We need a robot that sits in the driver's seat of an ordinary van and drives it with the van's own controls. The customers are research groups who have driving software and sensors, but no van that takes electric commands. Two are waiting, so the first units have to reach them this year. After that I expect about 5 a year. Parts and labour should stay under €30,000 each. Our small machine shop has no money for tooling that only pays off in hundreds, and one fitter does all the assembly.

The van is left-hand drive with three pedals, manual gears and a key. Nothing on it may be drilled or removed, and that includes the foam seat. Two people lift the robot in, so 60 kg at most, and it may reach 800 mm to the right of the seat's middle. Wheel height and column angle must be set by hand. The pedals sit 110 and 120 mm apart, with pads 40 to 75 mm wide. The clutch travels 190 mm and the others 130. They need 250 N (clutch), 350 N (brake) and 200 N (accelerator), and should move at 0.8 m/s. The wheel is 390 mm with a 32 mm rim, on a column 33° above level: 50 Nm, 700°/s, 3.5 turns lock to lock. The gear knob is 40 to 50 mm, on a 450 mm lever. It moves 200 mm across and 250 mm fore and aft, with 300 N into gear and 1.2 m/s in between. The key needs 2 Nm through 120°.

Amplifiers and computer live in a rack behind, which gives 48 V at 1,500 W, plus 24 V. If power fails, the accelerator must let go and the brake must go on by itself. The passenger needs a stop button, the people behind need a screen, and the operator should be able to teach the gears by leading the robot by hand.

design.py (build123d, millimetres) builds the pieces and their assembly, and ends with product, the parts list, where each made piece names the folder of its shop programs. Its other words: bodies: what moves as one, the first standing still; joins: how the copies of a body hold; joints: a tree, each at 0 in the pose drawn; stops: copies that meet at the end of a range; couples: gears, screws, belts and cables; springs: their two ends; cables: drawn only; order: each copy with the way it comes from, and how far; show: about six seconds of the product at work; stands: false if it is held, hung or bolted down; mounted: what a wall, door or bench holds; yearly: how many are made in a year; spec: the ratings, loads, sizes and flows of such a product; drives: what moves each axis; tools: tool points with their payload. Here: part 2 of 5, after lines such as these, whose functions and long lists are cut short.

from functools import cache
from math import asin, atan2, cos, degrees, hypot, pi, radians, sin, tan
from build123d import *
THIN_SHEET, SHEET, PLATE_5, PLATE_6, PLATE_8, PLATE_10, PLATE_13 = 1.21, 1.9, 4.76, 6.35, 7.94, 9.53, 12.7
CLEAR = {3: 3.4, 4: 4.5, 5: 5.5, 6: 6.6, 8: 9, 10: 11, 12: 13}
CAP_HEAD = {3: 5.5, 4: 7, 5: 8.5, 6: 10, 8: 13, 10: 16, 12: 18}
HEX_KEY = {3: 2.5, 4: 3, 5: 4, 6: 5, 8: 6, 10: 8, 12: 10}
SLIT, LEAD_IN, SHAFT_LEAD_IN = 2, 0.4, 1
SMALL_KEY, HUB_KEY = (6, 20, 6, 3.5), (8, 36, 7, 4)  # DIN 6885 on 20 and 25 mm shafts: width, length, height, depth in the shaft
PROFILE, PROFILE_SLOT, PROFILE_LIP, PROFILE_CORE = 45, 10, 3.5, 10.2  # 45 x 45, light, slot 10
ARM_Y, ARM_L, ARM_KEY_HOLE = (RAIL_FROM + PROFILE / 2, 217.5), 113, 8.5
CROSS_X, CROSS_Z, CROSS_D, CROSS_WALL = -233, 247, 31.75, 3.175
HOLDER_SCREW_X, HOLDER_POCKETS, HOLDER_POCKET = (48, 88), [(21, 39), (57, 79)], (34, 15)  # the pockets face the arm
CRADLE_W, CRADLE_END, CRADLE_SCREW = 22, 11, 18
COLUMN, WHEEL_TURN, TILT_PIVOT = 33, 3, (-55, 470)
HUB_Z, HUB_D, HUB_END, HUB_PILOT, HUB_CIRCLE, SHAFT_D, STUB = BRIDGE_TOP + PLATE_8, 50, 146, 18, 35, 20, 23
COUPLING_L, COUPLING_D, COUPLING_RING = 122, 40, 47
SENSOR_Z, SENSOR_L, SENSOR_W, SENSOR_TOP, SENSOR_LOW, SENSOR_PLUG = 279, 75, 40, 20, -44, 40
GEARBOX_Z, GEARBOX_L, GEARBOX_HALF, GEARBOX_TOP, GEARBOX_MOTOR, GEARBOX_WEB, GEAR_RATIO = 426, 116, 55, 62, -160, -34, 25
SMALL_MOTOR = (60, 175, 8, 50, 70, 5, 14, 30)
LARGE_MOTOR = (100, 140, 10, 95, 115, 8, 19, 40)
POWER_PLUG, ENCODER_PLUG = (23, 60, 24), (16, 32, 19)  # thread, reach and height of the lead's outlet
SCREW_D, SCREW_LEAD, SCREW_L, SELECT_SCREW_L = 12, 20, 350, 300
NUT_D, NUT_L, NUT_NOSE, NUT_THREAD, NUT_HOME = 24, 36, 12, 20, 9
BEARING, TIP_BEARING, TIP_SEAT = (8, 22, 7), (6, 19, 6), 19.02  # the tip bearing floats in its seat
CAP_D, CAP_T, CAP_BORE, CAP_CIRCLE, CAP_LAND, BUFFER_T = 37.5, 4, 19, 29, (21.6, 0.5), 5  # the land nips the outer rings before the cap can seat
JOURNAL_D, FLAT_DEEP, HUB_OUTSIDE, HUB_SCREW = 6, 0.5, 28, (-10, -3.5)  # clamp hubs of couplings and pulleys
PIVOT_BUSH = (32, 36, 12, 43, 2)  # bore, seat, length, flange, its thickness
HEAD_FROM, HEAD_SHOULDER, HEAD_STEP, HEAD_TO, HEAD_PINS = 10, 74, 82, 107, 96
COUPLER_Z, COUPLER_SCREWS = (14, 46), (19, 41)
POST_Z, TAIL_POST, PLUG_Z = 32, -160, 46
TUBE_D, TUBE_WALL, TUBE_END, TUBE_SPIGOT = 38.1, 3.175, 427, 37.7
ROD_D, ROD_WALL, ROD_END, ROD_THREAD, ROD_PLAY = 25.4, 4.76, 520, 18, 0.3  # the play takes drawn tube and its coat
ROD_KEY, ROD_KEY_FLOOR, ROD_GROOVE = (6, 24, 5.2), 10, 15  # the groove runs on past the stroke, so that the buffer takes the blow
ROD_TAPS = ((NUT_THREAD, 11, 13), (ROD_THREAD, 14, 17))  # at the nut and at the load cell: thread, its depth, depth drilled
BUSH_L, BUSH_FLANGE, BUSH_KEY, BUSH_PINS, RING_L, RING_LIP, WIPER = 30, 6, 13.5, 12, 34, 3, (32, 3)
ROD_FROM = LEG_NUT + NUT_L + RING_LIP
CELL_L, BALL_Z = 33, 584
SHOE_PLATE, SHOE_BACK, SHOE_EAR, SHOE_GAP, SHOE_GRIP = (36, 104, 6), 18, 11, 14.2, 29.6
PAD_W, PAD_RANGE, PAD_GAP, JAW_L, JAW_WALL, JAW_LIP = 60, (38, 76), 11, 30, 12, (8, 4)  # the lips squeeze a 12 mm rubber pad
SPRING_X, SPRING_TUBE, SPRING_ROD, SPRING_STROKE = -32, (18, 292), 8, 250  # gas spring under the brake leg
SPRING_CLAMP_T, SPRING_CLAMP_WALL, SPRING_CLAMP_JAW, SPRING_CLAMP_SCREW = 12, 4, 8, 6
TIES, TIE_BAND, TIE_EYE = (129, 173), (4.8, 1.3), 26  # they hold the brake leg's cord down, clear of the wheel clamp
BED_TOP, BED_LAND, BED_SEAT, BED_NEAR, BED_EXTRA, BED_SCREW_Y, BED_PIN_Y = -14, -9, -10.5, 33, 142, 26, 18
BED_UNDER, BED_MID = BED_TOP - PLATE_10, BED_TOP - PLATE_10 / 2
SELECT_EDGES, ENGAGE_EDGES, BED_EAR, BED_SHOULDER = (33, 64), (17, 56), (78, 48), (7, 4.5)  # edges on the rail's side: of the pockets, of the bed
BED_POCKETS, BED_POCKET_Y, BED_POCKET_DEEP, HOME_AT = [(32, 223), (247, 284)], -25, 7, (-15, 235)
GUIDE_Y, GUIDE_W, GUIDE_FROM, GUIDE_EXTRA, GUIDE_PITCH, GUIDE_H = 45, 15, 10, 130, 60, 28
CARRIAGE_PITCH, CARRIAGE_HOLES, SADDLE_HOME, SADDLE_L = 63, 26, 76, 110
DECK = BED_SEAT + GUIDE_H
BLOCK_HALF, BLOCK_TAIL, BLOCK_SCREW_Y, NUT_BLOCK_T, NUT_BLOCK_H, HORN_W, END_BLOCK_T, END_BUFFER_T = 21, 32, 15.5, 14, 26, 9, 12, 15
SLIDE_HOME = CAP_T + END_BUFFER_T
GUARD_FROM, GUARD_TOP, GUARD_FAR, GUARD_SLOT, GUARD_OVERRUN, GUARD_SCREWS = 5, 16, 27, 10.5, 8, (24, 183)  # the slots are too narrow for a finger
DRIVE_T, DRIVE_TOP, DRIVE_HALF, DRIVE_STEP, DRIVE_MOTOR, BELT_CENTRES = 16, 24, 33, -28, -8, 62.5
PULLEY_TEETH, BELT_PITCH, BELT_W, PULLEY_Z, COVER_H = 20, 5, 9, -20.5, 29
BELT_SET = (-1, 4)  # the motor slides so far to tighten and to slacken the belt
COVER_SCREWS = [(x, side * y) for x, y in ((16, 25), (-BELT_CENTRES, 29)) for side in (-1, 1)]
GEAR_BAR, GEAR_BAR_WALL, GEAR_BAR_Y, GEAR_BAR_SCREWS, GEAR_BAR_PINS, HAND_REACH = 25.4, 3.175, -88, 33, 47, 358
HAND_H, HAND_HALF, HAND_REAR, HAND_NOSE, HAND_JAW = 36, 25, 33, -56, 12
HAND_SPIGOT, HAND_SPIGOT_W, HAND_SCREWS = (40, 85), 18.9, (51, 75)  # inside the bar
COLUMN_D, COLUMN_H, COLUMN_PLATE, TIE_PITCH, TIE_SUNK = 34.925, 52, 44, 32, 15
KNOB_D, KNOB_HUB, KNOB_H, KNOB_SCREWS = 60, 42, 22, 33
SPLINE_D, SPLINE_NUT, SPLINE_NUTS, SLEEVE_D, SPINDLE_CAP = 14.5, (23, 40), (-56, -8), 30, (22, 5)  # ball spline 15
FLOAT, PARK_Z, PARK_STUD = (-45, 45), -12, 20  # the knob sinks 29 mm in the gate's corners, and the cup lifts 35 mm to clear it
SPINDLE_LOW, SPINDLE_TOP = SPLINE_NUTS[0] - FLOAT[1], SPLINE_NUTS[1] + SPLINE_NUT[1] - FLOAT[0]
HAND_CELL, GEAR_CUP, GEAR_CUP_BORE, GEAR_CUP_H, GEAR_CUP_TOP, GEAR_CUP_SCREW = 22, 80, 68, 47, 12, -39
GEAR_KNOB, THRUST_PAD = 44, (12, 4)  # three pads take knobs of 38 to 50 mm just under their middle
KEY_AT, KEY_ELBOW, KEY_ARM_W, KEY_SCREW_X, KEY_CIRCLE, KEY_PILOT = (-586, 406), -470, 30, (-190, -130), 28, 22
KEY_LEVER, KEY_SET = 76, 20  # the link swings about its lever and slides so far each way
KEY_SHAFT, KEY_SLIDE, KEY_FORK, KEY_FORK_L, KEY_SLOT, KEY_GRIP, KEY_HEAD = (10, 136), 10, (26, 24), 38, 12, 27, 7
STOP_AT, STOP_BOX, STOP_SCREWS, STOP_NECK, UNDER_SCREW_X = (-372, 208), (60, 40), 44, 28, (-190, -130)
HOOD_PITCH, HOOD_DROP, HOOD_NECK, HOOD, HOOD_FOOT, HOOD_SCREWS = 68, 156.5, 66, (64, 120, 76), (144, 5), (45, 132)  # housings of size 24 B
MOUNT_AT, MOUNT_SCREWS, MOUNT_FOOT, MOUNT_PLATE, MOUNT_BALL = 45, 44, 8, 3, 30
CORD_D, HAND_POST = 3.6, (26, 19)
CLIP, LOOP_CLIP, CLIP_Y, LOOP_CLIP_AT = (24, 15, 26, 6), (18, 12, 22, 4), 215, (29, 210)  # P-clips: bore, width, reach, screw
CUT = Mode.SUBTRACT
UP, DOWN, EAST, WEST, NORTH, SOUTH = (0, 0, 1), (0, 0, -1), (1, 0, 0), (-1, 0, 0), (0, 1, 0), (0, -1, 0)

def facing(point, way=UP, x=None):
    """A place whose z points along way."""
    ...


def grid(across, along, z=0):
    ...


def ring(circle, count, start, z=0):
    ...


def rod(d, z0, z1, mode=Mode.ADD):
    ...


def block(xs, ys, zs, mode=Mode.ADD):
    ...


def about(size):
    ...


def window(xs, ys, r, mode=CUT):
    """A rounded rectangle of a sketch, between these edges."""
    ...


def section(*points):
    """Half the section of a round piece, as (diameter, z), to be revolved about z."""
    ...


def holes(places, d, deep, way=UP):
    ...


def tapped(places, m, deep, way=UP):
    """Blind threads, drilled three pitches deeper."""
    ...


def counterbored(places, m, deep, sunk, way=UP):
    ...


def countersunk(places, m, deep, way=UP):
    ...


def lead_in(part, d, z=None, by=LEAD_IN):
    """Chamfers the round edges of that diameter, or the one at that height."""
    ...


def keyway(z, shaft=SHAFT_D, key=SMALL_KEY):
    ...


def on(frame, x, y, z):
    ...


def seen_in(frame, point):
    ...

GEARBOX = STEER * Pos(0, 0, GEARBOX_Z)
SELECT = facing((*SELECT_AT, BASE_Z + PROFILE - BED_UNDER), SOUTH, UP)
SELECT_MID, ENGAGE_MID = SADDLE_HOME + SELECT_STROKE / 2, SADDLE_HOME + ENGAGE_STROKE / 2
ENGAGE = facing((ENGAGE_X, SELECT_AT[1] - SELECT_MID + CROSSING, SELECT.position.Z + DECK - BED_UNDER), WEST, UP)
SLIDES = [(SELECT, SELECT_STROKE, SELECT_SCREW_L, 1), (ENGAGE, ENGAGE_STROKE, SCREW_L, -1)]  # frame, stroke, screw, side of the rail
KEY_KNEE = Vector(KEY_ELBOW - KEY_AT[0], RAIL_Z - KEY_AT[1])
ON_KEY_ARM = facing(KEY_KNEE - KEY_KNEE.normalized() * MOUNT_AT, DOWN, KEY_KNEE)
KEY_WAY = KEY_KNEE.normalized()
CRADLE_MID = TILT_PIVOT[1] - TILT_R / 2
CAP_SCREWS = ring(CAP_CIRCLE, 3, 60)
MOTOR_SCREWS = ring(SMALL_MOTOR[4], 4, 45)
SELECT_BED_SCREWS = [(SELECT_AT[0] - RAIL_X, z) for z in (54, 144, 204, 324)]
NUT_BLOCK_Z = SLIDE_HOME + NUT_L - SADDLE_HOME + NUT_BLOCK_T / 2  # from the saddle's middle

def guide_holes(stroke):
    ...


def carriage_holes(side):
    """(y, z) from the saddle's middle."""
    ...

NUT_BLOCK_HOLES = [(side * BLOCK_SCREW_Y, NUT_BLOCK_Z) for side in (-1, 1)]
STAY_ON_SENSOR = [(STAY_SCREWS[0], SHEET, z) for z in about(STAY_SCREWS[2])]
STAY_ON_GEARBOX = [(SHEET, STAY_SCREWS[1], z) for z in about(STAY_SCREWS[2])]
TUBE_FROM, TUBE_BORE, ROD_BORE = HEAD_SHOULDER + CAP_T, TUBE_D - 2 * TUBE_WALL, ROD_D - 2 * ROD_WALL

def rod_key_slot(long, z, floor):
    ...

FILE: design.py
@cache
def make_rod_key():
    """It lies in the bush's window and slides in the rod's groove"""
    wide, long, high = ROD_KEY
    with BuildPart() as key:
        with BuildSketch():
            SlotOverall(long, wide)
        extrude(amount=high)
    return key.part


@cache
def make_rod_wiper():
    """Oiled felt that wipes the rod and, with its tongue, the groove"""
    with BuildPart() as wiper:
        with BuildSketch():
            Circle(WIPER[0] / 2 - 0.05)
            Circle(ROD_D / 2 - 0.1, mode=CUT)
            window((-ROD_D / 2 - 1, -ROD_KEY_FLOOR), about(ROD_KEY[0] + 0.1), 0.5, Mode.ADD)
        extrude(amount=WIPER[1])
    return wiper.part


@cache
def make_guide_ring():
    outside = TUBE_BORE - 0.25
    with BuildPart() as guide:
        revolve(section((NUT_D + 0.1, -RING_L), (outside, -RING_L), (outside, 0), (NUT_THREAD + 0.2, 0), (NUT_THREAD + 0.2, -RING_LIP), (NUT_D + 0.1, -RING_LIP)))
        for d, z in ((outside, 0), (outside, -RING_L), (NUT_D + 0.1, -RING_L)):
            lead_in(guide, d, z)
    return guide.part


ROD_L = ROD_END - ROD_FROM


@cache
def make_push_rod():
    with BuildPart() as push:
        rod(ROD_D, 0, ROD_L)
        rod(ROD_BORE, 0, ROD_L, CUT)
        for (m, deep, drilled), z, way in zip(ROD_TAPS, (0, ROD_L), (DOWN, UP)):  # pitch 1
            holes([(0, 0, z)], m, deep, way)
            holes([(0, 0, z)], m - 1, drilled, way)
        extrude(rod_key_slot(ROD_L, ROD_L / 2 + ROD_GROOVE, ROD_KEY_FLOOR), 3, mode=CUT)  # for the key that stops it turning
    return push.part


@cache
def make_tip_bush():
    with BuildPart() as bush:
        revolve(section((TIP_BEARING[0] + 0.1, 0), (ROD_BORE - 0.4, 0), (ROD_BORE - 0.4, TIP_BEARING[2]), (TIP_BEARING[0] + 0.1, TIP_BEARING[2])))
        lead_in(bush, ROD_BORE - 0.4, TIP_BEARING[2])
    return bush.part


JAW_SLOT = [(wide + JAW_WALL) / 2 for wide in PAD_RANGE]


@cache
def make_pedal_shoe():
    """Lies on the pedal's pad, with an ear on each side of the rod end; its origin lies on the pin"""
    high, wide, thick = SHOE_PLATE
    with BuildPart() as shoe:
        with BuildSketch(Plane.XY.offset(SHOE_BACK)):
            RectangleRounded(high, wide, 5)
            with GridLocations(1, sum(JAW_SLOT), 1, 2):
                SlotCenterToCenter(JAW_SLOT[1] - JAW_SLOT[0], CLEAR[6], rotation=90, mode=CUT)
        extrude(amount=thick)
        with BuildSketch(Plane.XY.offset(SHOE_BACK)):
            for side in (-1, 1):
                window(about(2 * SHOE_EAR), (side * SHOE_GAP / 2, side * SHOE_GRIP / 2), 1, Mode.ADD)
        extrude(amount=-SHOE_BACK - SHOE_EAR)
        holes([(0, SHOE_GRIP / 2, 0)], 10.1, SHOE_GRIP, NORTH)
    return shoe.part


@cache
def make_shoe_jaw():
    """Hooks behind the pad's edge; its origin lies on its screw"""
    reach, thick = JAW_LIP
    with BuildPart() as jaw:
        with BuildSketch():
            window(about(JAW_L), (-JAW_WALL / 2 - reach, JAW_WALL / 2), 3, Mode.ADD)
        extrude(amount=PAD_GAP + thick)
        block(about(JAW_L), (-JAW_WALL / 2 - reach, -JAW_WALL / 2), (0, PAD_GAP), CUT)
        holes([(0, 0, 0)], 6, PAD_GAP + thick, DOWN)
    return jaw.part


ANCHOR_BORE, LUG_BORE = TUBE_D + 0.2, ROD_D + 0.2


def spring_clamp_screw(bore):
    return -bore / 2 - SPRING_CLAMP_WALL - SPRING_CLAMP_SCREW, SPRING_CLAMP_JAW, SPRING_CLAMP_T / 2


def spring_clamp(bore, stud):
    """A slit ring with an arm for an end of the gas spring"""
    x, jaw, z = spring_clamp_screw(bore)
    nose, outside = x - SPRING_CLAMP_SCREW, bore / 2 + SPRING_CLAMP_WALL
    with BuildPart() as clamp:
        with BuildSketch() as outline:
            Circle(outside)
            SlotCenterPoint((0, SPRING_X / 2), (0, 0), SPRING_TUBE[0])
            window((nose, 0), about(2 * jaw), 1, Mode.ADD)
            fillet(outline.vertices().filter_by(lambda v: abs(hypot(v.X, v.Y) - outside) < 0.01 and (v.X < 0 or v.Y < -1)), 4.5)
            Circle(bore / 2, mode=CUT)
        extrude(amount=SPRING_CLAMP_T)
        lead_in(clamp, bore)
        holes([(0, SPRING_X, SPRING_CLAMP_T)], stud, SPRING_CLAMP_T)
        holes([(x, jaw, z)], CLEAR[5], jaw, NORTH)
        holes([(x, 0, z)], 5, jaw, NORTH)
        block((nose, 0), about(SLIT), (0, SPRING_CLAMP_T), CUT)
    return clamp.part


@cache
def make_spring_anchor():
    return spring_clamp(ANCHOR_BORE, 6)


@cache
def make_spring_lug():
    return spring_clamp(LUG_BORE, CLEAR[6])


# ======================================================================== gear slides
def bed_plan(x):
    """Seen from above: across the slide, then along it."""
    return Plane((x, 0, 0), x_dir=NORTH, z_dir=EAST)


def guard_screws(screw, side):
    return [(BED_MID, -side * BED_NEAR, z) for z in (*GUARD_SCREWS, screw - 8)]


def bed(stroke, screw, side, pocket, far, ear=None):
    """The rail and the end block lie against the two sides of its land, and the drive plate on its milled end."""
    long, behind = stroke + BED_EXTRA, screw + END_BLOCK_T / 2
    across = lambda *ys: [side * y for y in ys]
    with BuildPart() as plate:
        with BuildSketch(bed_plan(BED_UNDER)) as outline:
            window(across(-BED_NEAR, far), (0, long), 1, Mode.ADD)
            if ear:
                window(across(0, BED_EAR[0]), [ear + z for z in about(BED_EAR[1])], 3, Mode.ADD)
                fillet(outline.vertices().filter_by(lambda v: abs(v.X - side * far) < 0.01 and 2 < v.Y < long - 2), 6.5)
            RectangleRounded(28, 20, 6.5, mode=CUT)  # for the bearing cap
        extrude(amount=BED_LAND - BED_UNDER)
        block((BED_SEAT, BED_LAND), across(GUIDE_Y - GUIDE_W / 2, BED_EAR[0]), (0, long), CUT)
        block((BED_TOP, BED_LAND), across(-BED_NEAR, BLOCK_HALF), (0, long), CUT)
        block((BED_TOP, BED_LAND), across(-BED_NEAR, BED_SHOULDER[0]), (behind, behind + BED_SHOULDER[1]))  # takes the blow on the end buffer
        with BuildSketch(bed_plan(BED_TOP - BED_POCKET_DEEP)):
            for span in BED_POCKETS:
                window(across(BED_POCKET_Y, pocket), span, 6.5, Mode.ADD)
        extrude(amount=BED_LAND - BED_TOP + BED_POCKET_DEEP, mode=CUT)
        tapped([(BED_MID, y, 0) for y in about(2 * BED_SCREW_Y)], 5, 12, DOWN)
        holes([(BED_MID, y, 0) for y in about(2 * BED_PIN_Y)], 3.98, 11, DOWN)
        tapped(guard_screws(screw, side), 4, 10, (0, -side, 0))
        holes([(BED_SEAT, side * GUIDE_Y, GUIDE_FROM + (stroke + GUIDE_EXTRA) / 2 + z) for z in guide_holes(stroke)], 4, BED_SEAT - BED_UNDER, EAST)
        holes([(BED_TOP, y, screw) for y in about(2 * BLOCK_SCREW_Y)], 5, PLATE_10, EAST)
        holes([(BED_TOP, side * HOME_AT[0], HOME_AT[1])], 8, PLATE_10, EAST)
    return plate.part


def on_engage_bed(points):
    """Holes of the select carriages and nut block, as the engage bed has them."""
    return [(BED_LAND, *seen_in(ENGAGE, on(SELECT, 0, y, SELECT_MID + z))[1:]) for y, z in points]


SELECT_BED_SEAT, CARRIAGE_SEAT, NUT_BLOCK_SEAT = 3.3, 5.2, 4.2  # left under the screws' heads


@cache
def make_select_bed():
    thick = BED_LAND - BED_UNDER
    with BuildPart() as plate:
        add(bed(*SLIDES[0][1:], *SELECT_EDGES))
        counterbored([(BED_LAND, y, z) for y, z in SELECT_BED_SCREWS], 6, thick, thick - SELECT_BED_SEAT, EAST)
    return plate.part


@cache
def make_engage_bed():
    thick = BED_LAND - BED_UNDER
    with BuildPart() as plate:
        add(bed(*SLIDES[1][1:], *ENGAGE_EDGES, on_engage_bed([(GUIDE_Y, 0)])[0][2]))
        counterbored(on_engage_bed(carriage_holes(1)), 4, thick, thick - CARRIAGE_SEAT, EAST)
        counterbored(on_engage_bed(NUT_BLOCK_HOLES), 5, thick, thick - NUT_BLOCK_SEAT, EAST)
        holes([(BED_TOP, *LOOP_CLIP_AT)], 4, PLATE_10, EAST)
    return plate.part


def guard_slot(stroke):
    """Where the nut block's horns run, also while a buffer gives."""
    return SLIDE_HOME + NUT_L - GUARD_OVERRUN, SLIDE_HOME + NUT_L + NUT_BLOCK_T + stroke + GUARD_OVERRUN


def guard(stroke, screw, side):
    """Covers the ball screw, its nut and both buffers."""
    t, near, low = THIN_SHEET, -BED_NEAR - THIN_SHEET, BED_LAND + 1
    points = [(BED_UNDER, near), (GUARD_TOP, near), (GUARD_TOP, GUARD_FAR), (low, GUARD_FAR), (low, GUARD_FAR - t), (GUARD_TOP - t, GUARD_FAR - t), (GUARD_TOP - t, near + t), (BED_UNDER, near + t)]
    with BuildPart() as cover:
        with BuildSketch(Plane.XY.offset(GUARD_FROM)) as shape:
            Polygon(*((x, side * y) for x, y in points[::side]), align=None)
            fillet(shape.vertices().filter_by(lambda v: abs(v.X - GUARD_TOP + t) < 0.01), t)
            fillet(shape.vertices().group_by(Axis.X)[-1], 2 * t)
        extrude(amount=screw + END_BLOCK_T / 2 - GUARD_FROM)
        with BuildSketch(bed_plan(GUARD_TOP)):
            for y in about(2 * BLOCK_SCREW_Y):
                window([y + half for half in about(GUARD_SLOT)], guard_slot(stroke), 1.5, Mode.ADD)
        extrude(amount=-t, mode=CUT)
        holes(guard_screws(screw, side), CLEAR[4], t, (0, side, 0))
    return cover.part


@cache
def make_select_guard():
    return guard(*SLIDES[0][1:])


@cache
def make_engage_guard():
    return guard(*SLIDES[1][1:])


def drive_outline():
    with BuildSketch() as outline:
        with Locations(((DRIVE_TOP - BELT_CENTRES - DRIVE_HALF) / 2, 0)):
            RectangleRounded(DRIVE_TOP + BELT_CENTRES + DRIVE_HALF, 2 * DRIVE_HALF, 7)
    return outline.sketch


BED_SCREWS = [(BED_MID, y, -DRIVE_T) for y in about(2 * BED_SCREW_Y)]


@cache
def make_drive_plate():
    with BuildPart() as plate:
        extrude(drive_outline(), -DRIVE_T)
        block((-BELT_CENTRES - DRIVE_HALF, DRIVE_STEP), about(2 * DRIVE_HALF), (DRIVE_MOTOR, 0), CUT)
        holes([(0, 0, 0)], BEARING[1], 2 * BEARING[2])
        holes([(0, 0, 0)], CAP_BORE, DRIVE_T)
        with BuildSketch(Plane.XY.shift_origin((sum(BELT_SET) / 2 - BELT_CENTRES, 0, 0))):
            SlotCenterToCenter(BELT_SET[1] - BELT_SET[0], SMALL_MOTOR[3] + 0.1)
            with Locations(*MOTOR_SCREWS):
                SlotCenterToCenter(BELT_SET[1] - BELT_SET[0], CLEAR[5])
        extrude(amount=-DRIVE_T, mode=CUT)
        lead_in(plate, BEARING[1], 0)
        tapped(CAP_SCREWS, 3, 7)
        holes([(x, y, 0) for x, y in COVER_SCREWS], 3, DRIVE_T)
        counterbored(BED_SCREWS, 5, DRIVE_T, 6, DOWN)
        holes([(BED_MID, y, 0) for y in about(2 * BED_PIN_Y)], 4.02, DRIVE_T)
        tapped([(DRIVE_TOP, 0, -DRIVE_T / 2)], 6, 7.5, EAST)  # the drill stops short of the bearings' seat
    return plate.part


@cache
def make_belt_cover():
    with BuildPart() as cover:
        extrude(drive_outline(), -COVER_H)
        fillet(cover.edges().group_by(Axis.Z)[0], 1)
        extrude(offset(drive_outline(), -2, mode=Mode.PRIVATE), 2 - COVER_H, mode=CUT)
        with Locations(*COVER_SCREWS):
            rod(7.6, 0, 1 - COVER_H)
        holes([(x, y, 0) for x, y in COVER_SCREWS], 3.6, COVER_H)
    return cover.part


@cache
def make_nut_block():
    """Its two horns reach up through the guard."""
    with BuildPart() as carrier:
        block((-NUT_BLOCK_H / 2, DECK), about(2 * BLOCK_SCREW_Y + HORN_W), about(NUT_BLOCK_T))
        fillet(carrier.edges().filter_by(Axis.Z), 1)
        block((NUT_BLOCK_H / 2, DECK), about(2 * BLOCK_SCREW_Y - HORN_W), about(NUT_BLOCK_T), CUT)
        rod(NUT_THREAD, *about(NUT_BLOCK_T), CUT)
        tapped([(DECK, y, 0) for y in about(2 * BLOCK_SCREW_Y)], 5, 14, EAST)
    return carrier.part


@cache
def make_end_block():
    with BuildPart() as end:
        block(about(-2 * BED_TOP), (-BLOCK_TAIL, BLOCK_HALF), about(END_BLOCK_T))
        fillet(end.edges().filter_by(Axis.Z), 1)
        rod(TIP_SEAT, *about(END_BLOCK_T), CUT)
        lead_in(end, TIP_SEAT)
        counterbored([(-BED_TOP, y, 0) for y in about(2 * BLOCK_SCREW_Y)], 5, -2 * BED_TOP, 6, EAST)
    return end.part


@cache
def make_engage_saddle():
    with BuildPart() as saddle:
        with BuildSketch(bed_plan(0)):
            window((GEAR_BAR_Y - 13, 20 - GUIDE_Y), about(SADDLE_L), 4, Mode.ADD)
            window((-GUIDE_Y, BLOCK_HALF + 1), (NUT_BLOCK_Z - 15, NUT_BLOCK_Z + 15), 4, Mode.ADD)
        extrude(amount=PLATE_8)
        counterbored([(PLATE_8, y, z) for y, z in carriage_holes(-1)], 4, PLATE_8, 4.3, EAST)
        holes([(PLATE_8, y, z) for y, z in NUT_BLOCK_HOLES], CLEAR[5], PLATE_8, EAST)
        holes([(PLATE_8, GEAR_BAR_Y, z) for z in about(2 * GEAR_BAR_SCREWS)], 6, PLATE_8, EAST)
        holes([(PLATE_8, GEAR_BAR_Y, z) for z in about(2 * GEAR_BAR_PINS)], 5, PLATE_8, EAST)
    return saddle.part


# ======================================================================== gear hand
GEAR_BAR_ENDS = (-SADDLE_L / 2, HAND_REACH - HAND_SPIGOT[0])


@cache
def make_gear_bar():
    """Hangs under the saddle; x points down."""
    with BuildPart() as bar:
        with BuildSketch(Plane.XY.offset(GEAR_BAR_ENDS[0])):
            RectangleRounded(GEAR_BAR, GEAR_BAR, 1)
            Rectangle(GEAR_BAR - 2 * GEAR_BAR_WALL, GEAR_BAR - 2 * GEAR_BAR_WALL, mode=CUT)
        extrude(amount=GEAR_BAR_ENDS[1] - GEAR_BAR_ENDS[0])
        counterbored([(GEAR_BAR / 2, 0, z) for z in about(2 * GEAR_BAR_SCREWS)], 6, GEAR_BAR, GEAR_BAR / 2, EAST)  # the heads pass through and bear on the upper wall
        holes([(-GEAR_BAR / 2, 0, z) for z in about(2 * GEAR_BAR_PINS)], 5, GEAR_BAR / 2, WEST)
        holes([(GEAR_BAR / 2, 0, HAND_REACH - x) for x in HAND_SCREWS], CLEAR[6], GEAR_BAR / 2, EAST)
    return bar.part


SPIGOT_LOW = GEAR_BAR_WALL - GEAR_BAR


@cache
def make_hand_block():
    half = [(HAND_NOSE, HAND_JAW), (-HAND_HALF, HAND_JAW), (-HAND_HALF, HAND_HALF), (HAND_REAR, HAND_HALF), (HAND_REAR, HAND_SPIGOT_W / 2), (HAND_SPIGOT[1], HAND_SPIGOT_W / 2)]
    with BuildPart() as hand:
        with BuildSketch() as outline:
            Polygon(*((x, -y) for x, y in half), *half[::-1], align=None)
            fillet(outline.vertices().filter_by(lambda v: v.X in (-HAND_HALF, HAND_REAR) and abs(v.Y) < HAND_HALF), 7)
            fillet(outline.vertices().filter_by(lambda v: abs(v.Y) == HAND_HALF or v.X in (HAND_NOSE, HAND_SPIGOT[1])), 2)
            Circle(SLEEVE_D / 2 + 0.025, mode=CUT)
        extrude(amount=-HAND_H)
        lead_in(hand, SLEEVE_D + 0.05, 0)
        for zs in ((0, SPIGOT_LOW + HAND_SPIGOT_W), (SPIGOT_LOW, -HAND_H)):
            block(HAND_SPIGOT, about(GEAR_BAR), zs, CUT)
        counterbored(grid(TIE_PITCH, TIE_PITCH, -HAND_H), 4, HAND_H, TIE_SUNK, DOWN)
        tapped([(*HAND_POST, 0)], 6, 9)
        holes([(x, 0, 0) for x in HAND_SCREWS], 6, HAND_H)
        holes([(0, -HAND_HALF, PARK_Z)], 6, HAND_HALF, SOUTH)
    return hand.part


COLUMN_BORE = SPLINE_NUT[0] + 0.02
SPLINE_SCREWS = [(0, SPLINE_NUT[0] / 2, z) for z in (SPLINE_NUTS[0] + 10, SPLINE_NUTS[1] + SPLINE_NUT[1] / 2)]


@cache
def make_hand_column():
    """Holds the spindle's two ball nuts; the lever's stud passes between them to park the cup."""
    low = SPLINE_NUTS[0]
    with BuildPart() as column:
        revolve(section((COLUMN_BORE, low), (SLEEVE_D, low), (SLEEVE_D, 0), (COLUMN_D, 0), (COLUMN_D, COLUMN_H), (COLUMN_BORE, COLUMN_H)))
        for d in (COLUMN_BORE, SLEEVE_D):
            lead_in(column, d, low)
        holes([(0, COLUMN_D / 2, z) for _, _, z in SPLINE_SCREWS], 4, COLUMN_D / 2, NORTH)
        holes([(0, -SLEEVE_D / 2, PARK_Z)], CLEAR[6], SLEEVE_D / 2, SOUTH)
    return column.part


@cache
def make_column_plate():
    with BuildPart() as plate:
        with BuildSketch():
            RectangleRounded(COLUMN_PLATE, COLUMN_PLATE, 4)
        extrude(amount=PLATE_8)
        holes([(0, 0, PLATE_8)], SPLINE_NUT[0], PLATE_8)
        holes(grid(TIE_PITCH, TIE_PITCH, PLATE_8), 4, PLATE_8)
        countersunk(ring(KNOB_SCREWS, 2, 0), 3, PLATE_8, DOWN)
    return plate.part


@cache
def make_spindle_cap():
    """Lies flush in the teaching knob, and ends the spindle's fall on its upper nut"""
    with BuildPart() as cap:
        rod(SPINDLE_CAP[0], 0, SPINDLE_CAP[1])
        lead_in(cap, SPINDLE_CAP[0], 0)
        countersunk([(0, 0, SPINDLE_CAP[1])], 6, SPINDLE_CAP[1])
    return cap.part


@cache
def make_teaching_knob():
    """The arm is led through the gears by it, with the amplifiers off."""
    bore = SPLINE_NUT[0]
    with BuildPart() as knob:
        revolve(section((bore, 0), (KNOB_HUB, 0), (KNOB_HUB, 8), (KNOB_D - 6, 11), (KNOB_D, 15), (KNOB_D, KNOB_H - 1), (KNOB_D - 2, KNOB_H), (bore, KNOB_H)))
        tapped(ring(KNOB_SCREWS, 2, 0), 3, 9, DOWN)
    return knob.part


CUP_SCREWS = [facing((0, 0, GEAR_CUP_SCREW), way) for way in ring(2, 3, 180)]


@cache
def make_gear_cup():
    """It is fast on the spindle, and the gear knob rocks between its three pads"""
    with BuildPart() as cup:
        revolve(section((12, 0), (36, 0), (GEAR_CUP, -8), (GEAR_CUP, -GEAR_CUP_H), (GEAR_CUP_BORE + 2, -GEAR_CUP_H), (GEAR_CUP_BORE, 1 - GEAR_CUP_H), (GEAR_CUP_BORE, -GEAR_CUP_TOP), (12, -GEAR_CUP_TOP)))
        with Locations(*CUP_SCREWS):
            rod(8, 0, GEAR_CUP, CUT)
    return cup.part


# ======================================================================== key arm and small plates
@cache
def make_key_arm():
    """Its origin lies on the key's axis"""
    elbow, level, _ = KEY_KNEE
    end = KEY_WAY * KEY_LEVER
    with BuildPart() as arm:
        with BuildSketch():
            SlotCenterPoint((KEY_KNEE + end) / 2, end, KEY_ARM_W)
            SlotCenterPoint(((elbow + KEY_SCREW_X[1] - KEY_AT[0]) / 2, level), (elbow, level), KEY_ARM_W)
        extrude(amount=PLATE_13)
        holes([end], 8, PLATE_13, DOWN)
        holes([(x - KEY_AT[0], level, PLATE_13) for x in KEY_SCREW_X], CLEAR[6], PLATE_13)
        holes([on(ON_KEY_ARM, x, 0, 0) for x in about(MOUNT_SCREWS)], CLEAR[5], PLATE_13, DOWN)
    return arm.part


@cache
def make_key_link():
    """Carries the key motor, and is set to the lock by one lever"""
    with BuildPart() as link:
        with BuildSketch():
            SlotCenterPoint(KEY_WAY * (KEY_LEVER + KEY_SET) / 2, (0, 0), KEY_ARM_W)
            Circle(22)
            SlotCenterPoint(KEY_WAY * KEY_LEVER, KEY_WAY * (KEY_LEVER + KEY_SET), CLEAR[8], mode=CUT)
        extrude(amount=PLATE_8)
        holes([(0, 0, PLATE_8)], KEY_PILOT + 0.3, PLATE_8)
        holes(ring(KEY_CIRCLE, 4, 45, PLATE_8), CLEAR[3], PLATE_8)
    return link.part


@cache
def make_key_fork():
    with BuildPart() as fork:
        with BuildSketch(Plane.XZ) as outline:
            with Locations((0, KEY_FORK_L / 2)):
                RectangleRounded(KEY_FORK[0], KEY_FORK_L, 2)
            with Locations((0, KEY_FORK_L)):
                RectangleRounded(KEY_SLOT, 42, 3.5, mode=CUT)
            chamfer(outline.vertices().group_by(Axis.Y)[-1].filter_by(lambda v: abs(v.X) < KEY_SLOT / 2 + 0.01), 2)
        extrude(amount=KEY_FORK[1] / 2, both=True)
        holes([(0, 0, 0)], 7, 14, DOWN)
        holes([(0, KEY_FORK[1] / 2, 6)], 4, KEY_FORK[1] / 2, NORTH)
        holes([(KEY_FORK[0] / 2, 0, KEY_GRIP)], 5, KEY_FORK[0], EAST)
    return fork.part


@cache
def make_stop_plate():
    """Its origin lies under the button."""
    with BuildPart() as plate:
        with BuildSketch() as outline:
            Rectangle(STOP_BOX[0], STOP_BOX[0])
            with Locations((0, ARM_Y[1] - STOP_AT[1])):
                Rectangle(UNDER_SCREW_X[1] + 12 - STOP_AT[0], STOP_NECK, align=(Align.MIN, Align.CENTER))
            fillet(outline.vertices(), 2.5)
        extrude(amount=-PLATE_6)
        holes(grid(STOP_SCREWS, STOP_SCREWS), CLEAR[4], PLATE_6)
        holes([(x - STOP_AT[0], ARM_Y[1] - STOP_AT[1], 0) for x in UNDER_SCREW_X], CLEAR[6], PLATE_6)
    return plate.part


@cache
def make_connector_plate():
    """Hangs beside the seat; its origin lies between the left tube holder's screws"""
    with BuildPart() as plate:
        with BuildSketch() as outline:
            with Locations((0, -HOOD_DROP)):
                Rectangle(HOOD_PITCH + HOOD[0] + 2, HOOD_FOOT[0] + 2)
            with Locations((0, 13 - HOOD_DROP / 2)):
                Rectangle(HOOD_NECK, HOOD_DROP)
            fillet(outline.vertices(), 5)
            with Locations((0, -HOOD_DROP)):
                RectangleRounded(HOOD_PITCH + HOOD[0] - 24, HOOD[1] - 8, 10, mode=CUT)
        extrude(amount=PLATE_6)
        holes([(x, 0, PLATE_6) for x in about(HOLDER_SCREW_X[1] - HOLDER_SCREW_X[0])], CLEAR[8], PLATE_6)
        holes([(x + dx, dy - HOOD_DROP, PLATE_6) for x in about(HOOD_PITCH) for dx, dy, _ in grid(*HOOD_SCREWS)], 5, PLATE_6)
    return plate.part


# ======================================================================== bought parts
def socket_in(key, z, deep):
    with BuildSketch(Plane.XY.offset(z)) as hexagon:
        RegularPolygon(key / 2, 6, major_radius=False)
    return extrude(hexagon.sketch, -deep, mode=Mode.PRIVATE)


def hexagon(flats, z0, z1):
    add(socket_in(flats, z1, z1 - z0))


@cache
def make_screw(name):
    """Cap, countersunk, button, hexagon and set screws and threaded rods by their standard's name."""
    kind, size = name.split()[:2]
    d, long = (int(v) for v in size[1:].split("x"))
    tip = [(0, -long), (d - min(0.24 * d, 1.2), -long), (d, min(0.12 * d, 0.6) - long)]
    head = {"ISO4762": [(d, 0), (CAP_HEAD[d], 0), (CAP_HEAD[d], 0.9 * d), (CAP_HEAD[d] - 0.2 * d, d), (0, d)],
            "ISO10642": [(d, -0.62 * d), (2.24 * d, 0), (0, 0)],
            "ISO7380": [(d, 0), (1.9 * d, 0), (1.9 * d, 0.08 * d), (1.6 * d, 0.32 * d), (0.9 * d, 0.55 * d), (0, 0.55 * d)]}.get(kind, [(d, 0), (0, 0)])
    with BuildPart() as screw:
        revolve(section(*tip, *head))
        if kind == "ISO4017":
            hexagon(CAP_HEAD[d], 0, 0.66 * d)
        elif kind != "ROD":
            add(socket_in(HEX_KEY[d] if kind == "ISO4762" else d / 2 if kind == "ISO4026" else 0.63 * d, head[-1][1], 0.42 * d), mode=CUT)
    return screw.part


@cache
def make_thin_nut(d):
    with BuildPart() as nut:
        hexagon(CAP_HEAD[d], 0, d / 2)
        rod(d, 0, d / 2, CUT)
    return nut.part


@cache
def make_motor_nut():
    with BuildPart() as nut:
        hexagon(8, 0, 4.7)
        rod(7.2, 4.7, 6.2)
        rod(5, 0, 6.2, CUT)
    return nut.part


@cache
def make_ring(bore, outside, long):
    """Washers, spacers and buffers."""
    with BuildPart() as washer:
        revolve(section((bore, 0), (outside, 0), (outside, long), (bore, long)))
    return washer.part


@cache
def make_inner_ring(bore, outside, wide):
    return make_ring(bore, bore + 0.32 * (outside - bore), wide)


@cache
def make_outer_ring(bore, outside, wide):
    shield, race = bore + 0.32 * (outside - bore) + 0.2, outside - 0.3 * (outside - bore)
    with BuildPart() as outer:
        revolve(section((shield, 0.3), (race, 0.3), (race, 0), (outside, 0), (outside, wide), (race, wide), (race, wide - 0.3), (shield, wide - 0.3)))
    return outer.part


@cache
def make_pivot_bush():
    """Its origin lies under the flange."""
    bore, seat, long, flange, thick = PIVOT_BUSH
    with BuildPart() as bush:
        revolve(section((bore, thick - long), (seat - 0.6, thick - long), (seat + 0.05, thick - long + 0.8), (seat + 0.05, 0), (flange, 0), (flange, thick), (bore, thick)))
    return bush.part


@cache
def make_lock_nut():
    with BuildPart() as nut:
        revolve(section((8, 0), (13, 0), (16, 1), (16, 6), (8, 6)))
        with PolarLocations(8, 4):
            block(about(3), about(3), (0, 6), CUT)
    return nut.part


@cache
def make_arm_screw():
    """Its head slides along the rail's slot and bears behind the lips."""
    with BuildPart() as screw:
        revolve(section((0, -30), (10.8, -30), (12, -29.4), (12, -PROFILE_LIP), (9.8, -PROFILE_LIP), (9.8, 0), (19, 0), (19, 2), (13, 5), (0, 5)))
        add(socket_in(6, 5, 4), mode=CUT)
    return screw.part


def clip_eye(size):
    return -size[2], 0, size[0] / 2 + 3


@cache
def make_cable_clip(size):
    """Its origin lies on its screw, in the face that holds it."""
    bore, wide, reach, m = size
    with BuildPart() as clip:
        block((-reach, m + 2), about(wide), (0, 2))
        with Locations(facing(clip_eye(size), NORTH)):
            rod(bore + 6, *about(wide))
            rod(bore, *about(wide), CUT)
        rod(CLEAR[m], 0, 2, CUT)
    return clip.part


@cache
def make_cable_tie(bundle, eye=None):
    """Drawn shut, with a saddle for a cord if it has an eye."""
    wide, thick = TIE_BAND
    with BuildPart() as tie:
        rod(bundle + 2 * thick, *about(wide))
        block((bundle / 2, eye + 4 if eye else bundle / 2 + 5.6), about(8), about(wide))
        rod(bundle, *about(wide), CUT)
        if eye:
            holes([(eye, 0, wide / 2)], CORD_D, wide)
    return tie.part


@cache
def make_knurled_nut():
    with BuildPart() as nut:
        revolve(section((6, 0), (12, 0), (12, 7.8), (24, 7.8), (24, 13.8), (6, 13.8)))
    return nut.part

@cache
def make_dowel_pin():
    with BuildPart() as pin:
        rod(4, 0, 16)
        lead_in(pin, 4)
    return pin.part


@cache
def make_e_clip():
    with BuildPart() as clip:
        revolve(section((5, 0), (11, 0), (11, 0.7), (5, 0.7)))
        block((0, 6), about(4.1), (0, 0.7), CUT)
    return clip.part


@cache
def make_parallel_key(size):
    wide, long, high, _ = size
    with BuildPart() as key:
        with BuildSketch():
            SlotOverall(long, wide)
        extrude(amount=high)
    return key.part


SLOT_NUT_T = 6.5


@cache
def make_slot_nut(m):
    """Its origin lies in the profile's face; the groove runs along x."""
    half = [(4.85, 1.5 - PROFILE_LIP), (4.85, -PROFILE_LIP), (9, -PROFILE_LIP), (9, -PROFILE_LIP - 4), (6.5, -PROFILE_LIP - SLOT_NUT_T)]
    with BuildPart() as nut:
        with BuildSketch(Plane.YZ):
            Polygon(*half, *((-y, z) for y, z in half[::-1]), align=None)
        extrude(amount=10, both=True)
        rod(m, 0, -15, CUT)
    return nut.part


@cache
def make_round_plug():
    with BuildPart() as plug:
        bore = CROSS_D - 2 * CROSS_WALL + 0.05
        revolve(section((bore - 4, -10), *((d, z + dz) for z in (-10, -7, -4) for d, dz in ((bore - 1.5, 0), (bore, 1), (bore, 2), (bore - 1.5, 2))), (bore - 1.5, 0), (CROSS_D - 0.2, 0), (CROSS_D - 0.2, 2), (CROSS_D - 3, 3), (0, 3), (0, 0), (bore - 4, 0)))
    return plug.part


@cache
def make_square_plug():
    with BuildPart() as plug:
        bore = GEAR_BAR - 2 * GEAR_BAR_WALL + 0.1
        block(about(GEAR_BAR), about(GEAR_BAR), (0, 3))
        chamfer(plug.edges().group_by(Axis.Z)[-1], 0.8)
        block(about(bore - 1.5), about(bore - 1.5), (-7, 0))
        for z in (-6.5, -3.5):
            block(about(bore), about(bore), (z, z + 1.2))
        block(about(bore - 4), about(bore - 4), (-7, 0), CUT)
    return plug.part


@cache
def make_star_knob():
    with BuildPart() as knob:
        with BuildSketch(Plane.XY.offset(17)) as star:
            Circle(26)
            with PolarLocations(37.5, 7):
                Circle(15, mode=CUT)
            fillet(star.vertices(), 1.2)
        extrude(amount=17)
        with Locations((0, 0, -11)):
            Sphere(45, mode=Mode.INTERSECT)
        rod(18, 0, 17)
        rod(11, 0, 19, CUT)
    return knob.part


@cache
def make_knob_stud(long):
    with BuildPart() as stud:
        revolve(section((0, -long), (8.2, -long), (10, 0.9 - long), (10, 0), (11, 0), (11, 19), (0, 19)))
    return stud.part


@cache
def make_clamping_lever(m, stud, collar, long):
    """The lever points to +x."""
    hub, high = 2.3 * m, 2.6 * m
    with BuildPart() as lever:
        revolve(section((0, -stud), (m - 1, -stud), (m, 0.5 - stud), (m, 0), (1.6 * m, 0), (1.6 * m, collar), (hub, collar), (0.88 * hub, collar + high - 1), (0.75 * hub, collar + high), (0, collar + high)))
        for x, z, wide, thick in ((0, 0.6, 0.6, 0.5), (0.35, 0.8, 0.5, 0.42), (1, 1.1, 0.62, 0.4)):
            with BuildSketch(Plane((x * long, 0, collar + z * high), x_dir=NORTH, z_dir=EAST)):
                Ellipse(wide * hub / 2, thick * hub / 2)
        loft()
        with Locations((long, 0, collar + 1.1 * high)):
            Sphere(0.42 * hub if m == 8 else 0.34 * hub)
    return lever.part


def motor_sockets(size):
    """Power and encoder sockets; x is the way to the shaft."""
    side, long = size[:2]
    return facing((-side / 2, 0, -0.62 * long), WEST, UP), facing((0, -side / 2, -0.86 * long), SOUTH, UP)


@cache
def make_motor_case(size):
    side, long, flange, pilot, circle, m, shaft, _ = size
    with BuildPart() as case:
        with BuildSketch():
            RectangleRounded(side, side, 3)
        extrude(amount=-long)
        with BuildSketch(Plane.XY.offset(-flange)):
            with PolarLocations(circle / 2 + 10, 4, 45):
                RectangleRounded(CAP_HEAD[m] + 16, CAP_HEAD[m] + 16, CAP_HEAD[m] / 2 + 0.5, rotation=45, mode=Mode.ADD)
        extrude(amount=-long, mode=CUT)
        for seam in (0.14, 0.76, 0.965):
            block(about(side), about(side), (-seam * long, -seam * long - 0.8), CUT)
            rod(side - 2, -seam * long, -seam * long - 0.8)
        rod(pilot, 0, 3)
        holes(ring(circle, 4, 45), CLEAR[m], flange)
        rod(0.83 * side, -0.12 * long, -0.7 * long, CUT)
        rod(0.7 * side, -0.8 * long, -0.96 * long, CUT)
        rod(shaft + 0.1, 3, -0.8 * long, CUT)
        for socket, plug in zip(motor_sockets(size), (POWER_PLUG, ENCODER_PLUG)):
            with Locations(socket):
                rod(plug[0], 0, 8)
        with Locations(*ring(0.78 * side, 4, 0, -long)):  # the tail cap's screws
            rod(CAP_HEAD[3], 0, -1.5)
        if size == SMALL_MOTOR:
            holes([(side / 2, 0, TAIL_POST)], 6, 8, EAST)
    return case.part


@cache
def make_motor_stator(size):
    side, long = size[:2]
    with BuildPart() as stator:
        rod(0.83 * side, -0.15 * long, -0.67 * long)
        rod(0.46 * side + 1, 0, -long, CUT)
    return stator.part


@cache
def make_motor_rotor(size):
    side, long, *_, shaft, out = size
    with BuildPart() as rotor:
        rod(shaft, out, -0.9 * long)
        lead_in(rotor, shaft, out)
        rod(0.46 * side, -0.12 * long, -0.7 * long)
        if size == LARGE_MOTOR:
            keyway(out / 2 + 2, shaft)
        else:
            block(about(shaft), (FLAT_DEEP - shaft / 2, -shaft), (8, out), CUT)
    return rotor.part


@cache
def make_motor_encoder(size):
    side, long, *_, shaft, _ = size
    with BuildPart() as encoder:
        rod(0.62 * side, -0.8 * long, -0.92 * long)
        rod(shaft + 0.4, 0, -long, CUT)
    return encoder.part


@cache
def make_motor_plug(size):
    m, reach, high = size
    top = high + m / 2 + 1
    with BuildPart() as plug:
        revolve(section((m, 0.5), (m + 4, 0.5), (m + 4, 11), (m + 1, 12), (m + 1, top - 3), (m - 3, top), (0, top), (0, 8), (m, 8)))
        with Locations(facing((reach, 0, high), EAST)):
            rod(m - 1, 0, -reach / 3)
            rod(m - 3, -reach / 3, -reach)
    return plug.part


SCREW_END = -41


@cache
def make_ball_screw(long):
    journal, tip = BEARING[0], TIP_BEARING[0]
    groove = long + TIP_BEARING[2]
    with BuildPart() as screw:
        revolve(section((0, SCREW_END), (JOURNAL_D - 0.8, SCREW_END), (JOURNAL_D, SCREW_END + 0.4), (JOURNAL_D, -20), (journal, -20), (journal, 0), (SCREW_D, 0), (SCREW_D, long), (tip, long),
                        (tip, groove), (5, groove), (5, groove + 0.75), (tip, groove + 0.75), (tip, groove + 3), (0, groove + 3)))
        block(about(JOURNAL_D), (FLAT_DEEP - JOURNAL_D / 2, -JOURNAL_D), (SCREW_END, -21), CUT)
    return screw.part


@cache
def make_ball_nut():
    with BuildPart() as nut:
        revolve(section((SCREW_D, 0), (NUT_D, 0), (NUT_D, NUT_L), (NUT_THREAD, NUT_L), (NUT_THREAD, NUT_L + NUT_NOSE), (SCREW_D, NUT_L + NUT_NOSE)))
    return nut.part


def clamp_hub(bore, zs, flat, slit, z):
    """A bore with a flat, slit on one side and drawn shut by an M3 screw at that height."""
    x, seat = HUB_SCREW
    rod(bore, *zs, CUT)
    block(about(bore), (FLAT_DEEP - bore / 2, -bore / 2), flat)
    block((-HUB_OUTSIDE / 2, 0), about(1), slit, CUT)
    holes([(x, 0, z)], 3, HUB_OUTSIDE / 2, SOUTH)
    counterbored([(x, -HUB_OUTSIDE / 2, z)], 3, HUB_OUTSIDE / 2, HUB_OUTSIDE / 2 + seat, SOUTH)


@cache
def make_jaw_coupling():
    low, high = COUPLER_Z
    ends = (low, SMALL_MOTOR[7] + 1), (SMALL_MOTOR[7] + 1, high)
    with BuildPart() as coupling:
        rod(HUB_OUTSIDE, low, high)
        for bore, zs, z in zip((SMALL_MOTOR[6], JOURNAL_D), ends, COUPLER_SCREWS):
            clamp_hub(bore, zs, zs, (z - 5, z + 5), z)
    return coupling.part


PULLEY_R, PULLEY_HUB, PULLEY_L = PULLEY_TEETH * BELT_PITCH / (2 * pi), 8, 21


@cache
def make_pulley(bore):
    with BuildPart() as pulley:
        rod(HUB_OUTSIDE, 0, PULLEY_HUB)
        rod(36, PULLEY_HUB, PULLEY_HUB + 1)
        rod(36, PULLEY_L - 1, PULLEY_L)
        with BuildSketch(Plane.XY.offset(PULLEY_HUB)):
            Circle(PULLEY_R - 0.57)
            with PolarLocations(PULLEY_R - 0.57, PULLEY_TEETH):
                SlotOverall(4.4, 3.2, mode=CUT)
        extrude(amount=PULLEY_L - PULLEY_HUB)
        clamp_hub(bore, (0, PULLEY_L), (1, PULLEY_L), (0, PULLEY_HUB), PULLEY_HUB / 2)
    return pulley.part


@cache
def make_timing_belt():
    with BuildPart() as belt:
        with BuildSketch():
            SlotCenterToCenter(BELT_CENTRES, 2 * (PULLEY_R + 1.17))
            SlotCenterToCenter(BELT_CENTRES, 2 * (PULLEY_R - 0.57), mode=CUT)
            with GridLocations(BELT_PITCH, 2 * PULLEY_R - 2, 9, 2):
                Circle(1.4)
        extrude(amount=BELT_W / 2, both=True)
    return belt.part


def guide_section(play):
    half = [(7.5 + play, -play), (7.5 + play, 6.8), (5.5 + play, 8.7), (5.5 + play, 10.2), (7.5 + play, 12), (7.5 + play, 14.3 + play), (6.8 + play, 15 + play)]
    return Plane.YZ * Face(Wire.make_polygon([*half, *((-y, z) for y, z in half[::-1])]))


GUIDE_SEAT = 9.7


@cache
def make_profile_rail(stroke):
    with BuildPart() as rail:
        extrude(guide_section(0), (stroke + GUIDE_EXTRA) / 2, both=True)
        holes([(x, 0, 15) for x in guide_holes(stroke)], 4.5, 15)
        holes([(x, 0, 15) for x in guide_holes(stroke)], 7.5, 15 - GUIDE_SEAT)
    return rail.part


@cache
def make_carriage():
    with BuildPart() as carriage:
        block(about(39.4), about(34), (4.3, GUIDE_H))
        block(about(61.4), about(33), (4.3, GUIDE_H - 1.2))
        extrude(guide_section(0.15), 31, both=True, mode=CUT)
        holes(grid(CARRIAGE_HOLES, CARRIAGE_HOLES, GUIDE_H), 4, 5.5)
    return carriage.part


SWITCH_L = 40


@cache
def make_home_switch():
    """Its sensing face lies on z = 0."""
    with BuildPart() as switch:
        revolve(section((0, 0), (8, 0), (8, SWITCH_L - 10), (7, SWITCH_L - 10), (6, SWITCH_L), (0, SWITCH_L)))
    return switch.part


POST_EYE = 20


@cache
def make_cord_post():
    with BuildPart() as post:
        revolve(section((0, -7), (6, -7), (6, 0), (12, 0), (12, 25), (10, 27), (0, 27)))
        holes([(7, 0, POST_EYE)], CORD_D, 14, EAST)
    return post.part


@cache
def make_spiral_cord(long, coil, pitch):
    """It runs along z, with a straight tail at each end."""
    tail = 11
    turns = int((long - 2 * tail) / pitch) - 2
    start = (long - turns * pitch) / 2
    with BuildPart() as cord:
        with BuildLine():
            coils = [Helix(pitch, pitch, (coil - CORD_D) / 2, center=(0, 0, start + k * pitch)) for k in range(turns)]
            Line((0, 0, 0), (0, 0, tail))
            Spline((0, 0, tail), coils[0] @ 0, tangents=(UP, coils[0] % 0))
            Spline(coils[-1] @ 1, (0, 0, long - tail), tangents=(coils[-1] % 1, UP))
            Line((0, 0, long - tail), (0, 0, long))
        with BuildSketch():
            Circle(CORD_D / 2)
        sweep()
    return cord.part


@cache
def make_screw_plug():
    with BuildPart() as plug:
        revolve(section((0, -8), (10, -8), (10, 0), (14, 0), (14, 2.5), (13, 3), (0, 3)))
        add(socket_in(5, 3, 5), mode=CUT)
    return plug.part


CELL_OUT = (32, 0, 2)


@cache
def make_pedal_load_cell():
    with BuildPart() as cell:
        revolve(section((0, -NUT_NOSE), (ROD_THREAD, -NUT_NOSE), (ROD_THREAD, 0), (29, 0), (29, 8), (26, 10), (26, CELL_L - 8), (28, CELL_L - 8), (28, CELL_L - 2), (20, CELL_L), (10, CELL_L), (10, CELL_L - 20), (0, CELL_L - 20)))
        with Locations(facing((12, 0, 16), EAST)):
            rod(12, 0, CELL_OUT[0] - 6)
        with Locations(CELL_OUT):
            rod(10, 0, 14)
            rod(CORD_D, 0, 6, CUT)
    return cell.part


@cache
def make_rod_end_body():
    """The stud points to -z and the bore runs along y."""
    with BuildPart() as body:
        with Locations(facing((0, 0, 0), NORTH)):
            rod(28, *about(10.5))
        fillet(body.edges().filter_by(GeomType.CIRCLE), 1.5)
        revolve(section((0, -11.8), (11.6, -11.8), (11.2, -15.5), (10, -19), (10, -46.5), (7.9, -48), (0, -48)))
        Sphere(9.555, mode=CUT)
    return body.part


ROD_BALL_W = 14


@cache
def make_rod_end_ball():
    with BuildPart() as ball:
        Sphere(9.525)
        Box(20, ROD_BALL_W, 20, mode=Mode.INTERSECT)
        holes([(0, ROD_BALL_W / 2, 0)], 10, ROD_BALL_W, NORTH)
    return ball.part


@cache
def make_ball_lock_pin():
    """Its origin lies under its shoulder; the balls sink when the button is pressed."""
    with BuildPart() as pin:
        revolve(section((0, -39.6), (8, -39.6), (9.95, -38.6), (9.95, 0), (14, 0), (14, 2.5), (20, 2.5), (22, 4), (22, 16), (20, 17.5), (8, 17.5), (8, 21), (0, 21)))
        with Locations(*ring(7.6, 2, 0, -31.6)):
            Sphere(1.9)
    return pin.part


SPRING_FROM, SPRING_TO = HEAD_TO + SPRING_CLAMP_T, ROD_END - SPRING_CLAMP_T


@cache
def make_gas_spring_tube():
    outside, long = SPRING_TUBE
    with BuildPart() as tube:
        revolve(section((0, -10), (6, -10), (6, 0), (outside - 2, 0), (outside, 1), (outside, long - 1), (outside - 2, long), (SPRING_ROD + 0.1, long), (SPRING_ROD + 0.1, 4), (0, 4)))
    return tube.part


@cache
def make_gas_spring_rod():
    with BuildPart() as plunger:
        rod(SPRING_ROD, 0, -SPRING_STROKE - 30)
        rod(6, 0, SPRING_CLAMP_T + 5)
    return plunger.part


def spline_section(play):
    with BuildSketch() as spline:
        Circle(SPLINE_D / 2 + play)
        with PolarLocations(SPLINE_D / 2 + 0.5, 3, 90):
            Circle(2 - play, mode=CUT)
    return spline.sketch


@cache
def make_hand_spindle():
    with BuildPart() as spindle:
        extrude(Pos(0, 0, SPINDLE_LOW) * spline_section(0), SPINDLE_TOP - SPINDLE_LOW)
        rod(12, SPINDLE_LOW, SPINDLE_LOW - 11)
        holes([(0, 0, SPINDLE_TOP)], 6, 14)
    return spindle.part


@cache
def make_spline_nut():
    with BuildPart() as nut:
        rod(SPLINE_NUT[0], 0, SPLINE_NUT[1])
        lead_in(nut, SPLINE_NUT[0])
        extrude(spline_section(0.05), SPLINE_NUT[1], mode=CUT)
    return nut.part


@cache
def make_hand_load_cell():
    with BuildPart() as cell:
        revolve(section((0, -13), (12, -13), (12, 0), (32, 0), (32, -HAND_CELL), (12, -HAND_CELL), (12, -HAND_CELL - 11), (0, -HAND_CELL - 11)))
        with Locations(facing((15, 0, -HAND_CELL / 2), EAST)):
            rod(9, 0, 9)
    return cell.part


@cache
def make_swivel_socket():
    """The pad of a thrust screw; its origin lies in the ball."""
    with BuildPart() as socket:
        revolve(section((0, -THRUST_PAD[1]), (THRUST_PAD[0], -THRUST_PAD[1]), (THRUST_PAD[0], -1), (8, 2), (0, 2)))
        Sphere(3.03, mode=CUT)
    return socket.part


@cache
def make_swivel_ball(long):
    with BuildPart() as ball:
        Sphere(3)
        rod(3.2, 0, 4)
        rod(8, 4, long)
        add(socket_in(HEX_KEY[5], long, 4), mode=CUT)
    return ball.part


@cache
def make_ball_knob():
    with BuildPart() as knob:
        with Locations((0, 0, 12)):
            Sphere(14)
        split(bisect_by=Plane.XY)
        rod(8, 0, 14, CUT)
    return knob.part


GEARBOX_END = GEARBOX_L / 2
CRADLE_ON_GEARBOX = [(TILT_PIVOT[0], CRADLE_MID - GEARBOX_Z + z) for z in about(2 * CRADLE_SCREW)]
STAY = GEARBOX * facing((SENSOR_TOP, 0, -GEARBOX_END), SOUTH, DOWN)


@cache
def make_gearbox_housing():
    ends, wide = (-GEARBOX_END, GEARBOX_END), about(2 * GEARBOX_HALF)
    with BuildPart() as housing:
        block((26, GEARBOX_TOP), wide, ends)
        block((-70, -40), wide, ends)
        fillet(housing.edges().filter_by(Axis.Y), 4)
        block((-40, 26), about(100), ends)
        with Locations(facing((0, 0, 0), EAST)):
            rod(88, -70, GEARBOX_MOTOR)
        block((GEARBOX_MOTOR, GEARBOX_MOTOR + 35), wide, wide)
        chamfer(housing.edges().filter_by(Axis.X).group_by(Axis.X)[0], 4)
        with Locations((GEARBOX_MOTOR + 17, 0, GEARBOX_HALF)):  # plug over the motor's clamp
            rod(16, 0, 1.5)
            add(socket_in(6, 1.5, 4), mode=CUT)
        rod(86, GEARBOX_END, GEARBOX_END + 3)
        rod(56, GEARBOX_END, GEARBOX_END + 6)
        with Locations(*ring(72, 6, 0)):
            rod(8, GEARBOX_END, GEARBOX_END + 6)
        for side in (-1, 1):
            with BuildSketch(Plane((0, side * 50, 0), x_dir=UP, z_dir=(0, side, 0))):
                with Locations(*((z, side * x) for x, half in ((18, 22), (4, 30)) for z in (-half - 5, half + 5))):
                    RectangleRounded(36, 8, 2.5)
            extrude(amount=-4, mode=CUT)
            with Locations(facing((-10, side * 50, -2), (0, side, 0))):
                rod(22, 0, 2)
                rod(14, 0, 4)
                rod(6, 4, 0, CUT)
            with Locations(facing((45, side * GEARBOX_HALF, 0), (0, side, 0), UP)):
                block(about(62), about(26), (0, 1))
            holes([(37, side * GEARBOX_HALF, z) for z in about(86)], 8, 16, (0, side, 0))
            holes([(x, side * GEARBOX_HALF, z) for x, z in CRADLE_ON_GEARBOX], 8, 15, (0, side, 0))
        holes([(48, y, GEARBOX_END) for y in about(86)], 8, 16)
        holes([(SENSOR_TOP + y, z, -GEARBOX_END) for _, y, z in STAY_ON_GEARBOX], 4, 10, DOWN)
        holes([(GEARBOX_MOTOR, y, z) for y, z, _ in ring(LARGE_MOTOR[4], 4, 45)], 8, 18, WEST)
        rod(90, *about(68), CUT)
        rod(62, *about(96), CUT)
        rod(35.1, -GEARBOX_END, GEARBOX_END + 6, CUT)
        with Locations(facing((0, 0, 0), EAST)):
            rod(30.1, -40, GEARBOX_MOTOR, CUT)
            rod(72, -76, -122, CUT)
            rod(LARGE_MOTOR[3] + 0.02, GEARBOX_MOTOR, GEARBOX_MOTOR + 3.5, CUT)
    return housing.part


def hub_keyway(z0, z1, shaft=SHAFT_D, key=SMALL_KEY):
    wide, _, high, sunk = key
    block((0, shaft / 2 + high - sunk + 0.3), about(wide + 0.04), (z0, z1), CUT)


@cache
def make_gearbox_output():
    """Hollow shaft with the crown wheel."""
    with BuildPart() as output:
        revolve(section((0, -GEARBOX_END), (35, -GEARBOX_END), (35, -34), (42, -34), (42, 6.5), (56, 6.5), (84, 9), (84, 22), (42, 26), (42, 34), (35, 34), (35, GEARBOX_END + 4), (0, GEARBOX_END + 4)))
        rod(SHAFT_D, -GEARBOX_END, GEARBOX_WEB, CUT)
        rod(SHAFT_D, GEARBOX_WEB + 6, GEARBOX_END + 4, CUT)
        rod(CLEAR[8], -GEARBOX_END, 0, CUT)
        hub_keyway(-GEARBOX_END, GEARBOX_WEB)
    return output.part


@cache
def make_gearbox_input():
    """Sleeve for the motor's shaft, planetary stage and bevel pinion; its origin lies on the motor's face."""
    far = -GEARBOX_MOTOR
    with BuildPart() as pinion:
        revolve(section((0, 5), (30, 5), (30, 38), (50, 38), (50, 46), (68, 46), (68, 76), (50, 76), (50, 84), (30, 84), (30, far - 48), (17, far - 48), (17, far - 42), (12, far - 28), (0, far - 28)))
        rod(LARGE_MOTOR[6], 0, LARGE_MOTOR[7] + 2, CUT)
        hub_keyway(0, LARGE_MOTOR[7] - 4, LARGE_MOTOR[6])
    return pinion.part


SENSOR_SHAFT = (HUB_END + COUPLING_L - STUB - SENSOR_Z, GEARBOX_Z + GEARBOX_WEB - SENSOR_Z)
SENSOR_KEYS = (SENSOR_SHAFT[0] + STUB / 2, SENSOR_SHAFT[1] - STUB / 2)


@cache
def make_sensor_housing():
    with BuildPart() as housing:
        block((SENSOR_LOW, SENSOR_TOP), about(SENSOR_W), (0, SENSOR_L))
        chamfer(housing.edges().filter_by(Axis.Z), 1.5)
        rod(SHAFT_D + 0.1, 0, SENSOR_L, CUT)
        rod(26.1, 6, SENSOR_L - 6, CUT)
        holes([(SENSOR_TOP, z, GEARBOX_Z - GEARBOX_END - x - SENSOR_Z) for x, _, z in STAY_ON_SENSOR], 4, 7, EAST)
        with Locations(facing((SENSOR_LOW, 0, SENSOR_PLUG), WEST)):
            rod(12, 0, 9)
    return housing.part


@cache
def make_sensor_shaft():
    with BuildPart() as shaft:
        rod(SHAFT_D, *SENSOR_SHAFT)
        for z in SENSOR_SHAFT:
            lead_in(shaft, SHAFT_D, z)
        rod(26, 6, SENSOR_L - 6)
        for z in SENSOR_KEYS:
            keyway(z)
        rod(8, SENSOR_SHAFT[1], SENSOR_SHAFT[1] - 16, CUT)
    return shaft.part


SENSOR_PLUG_L = 72
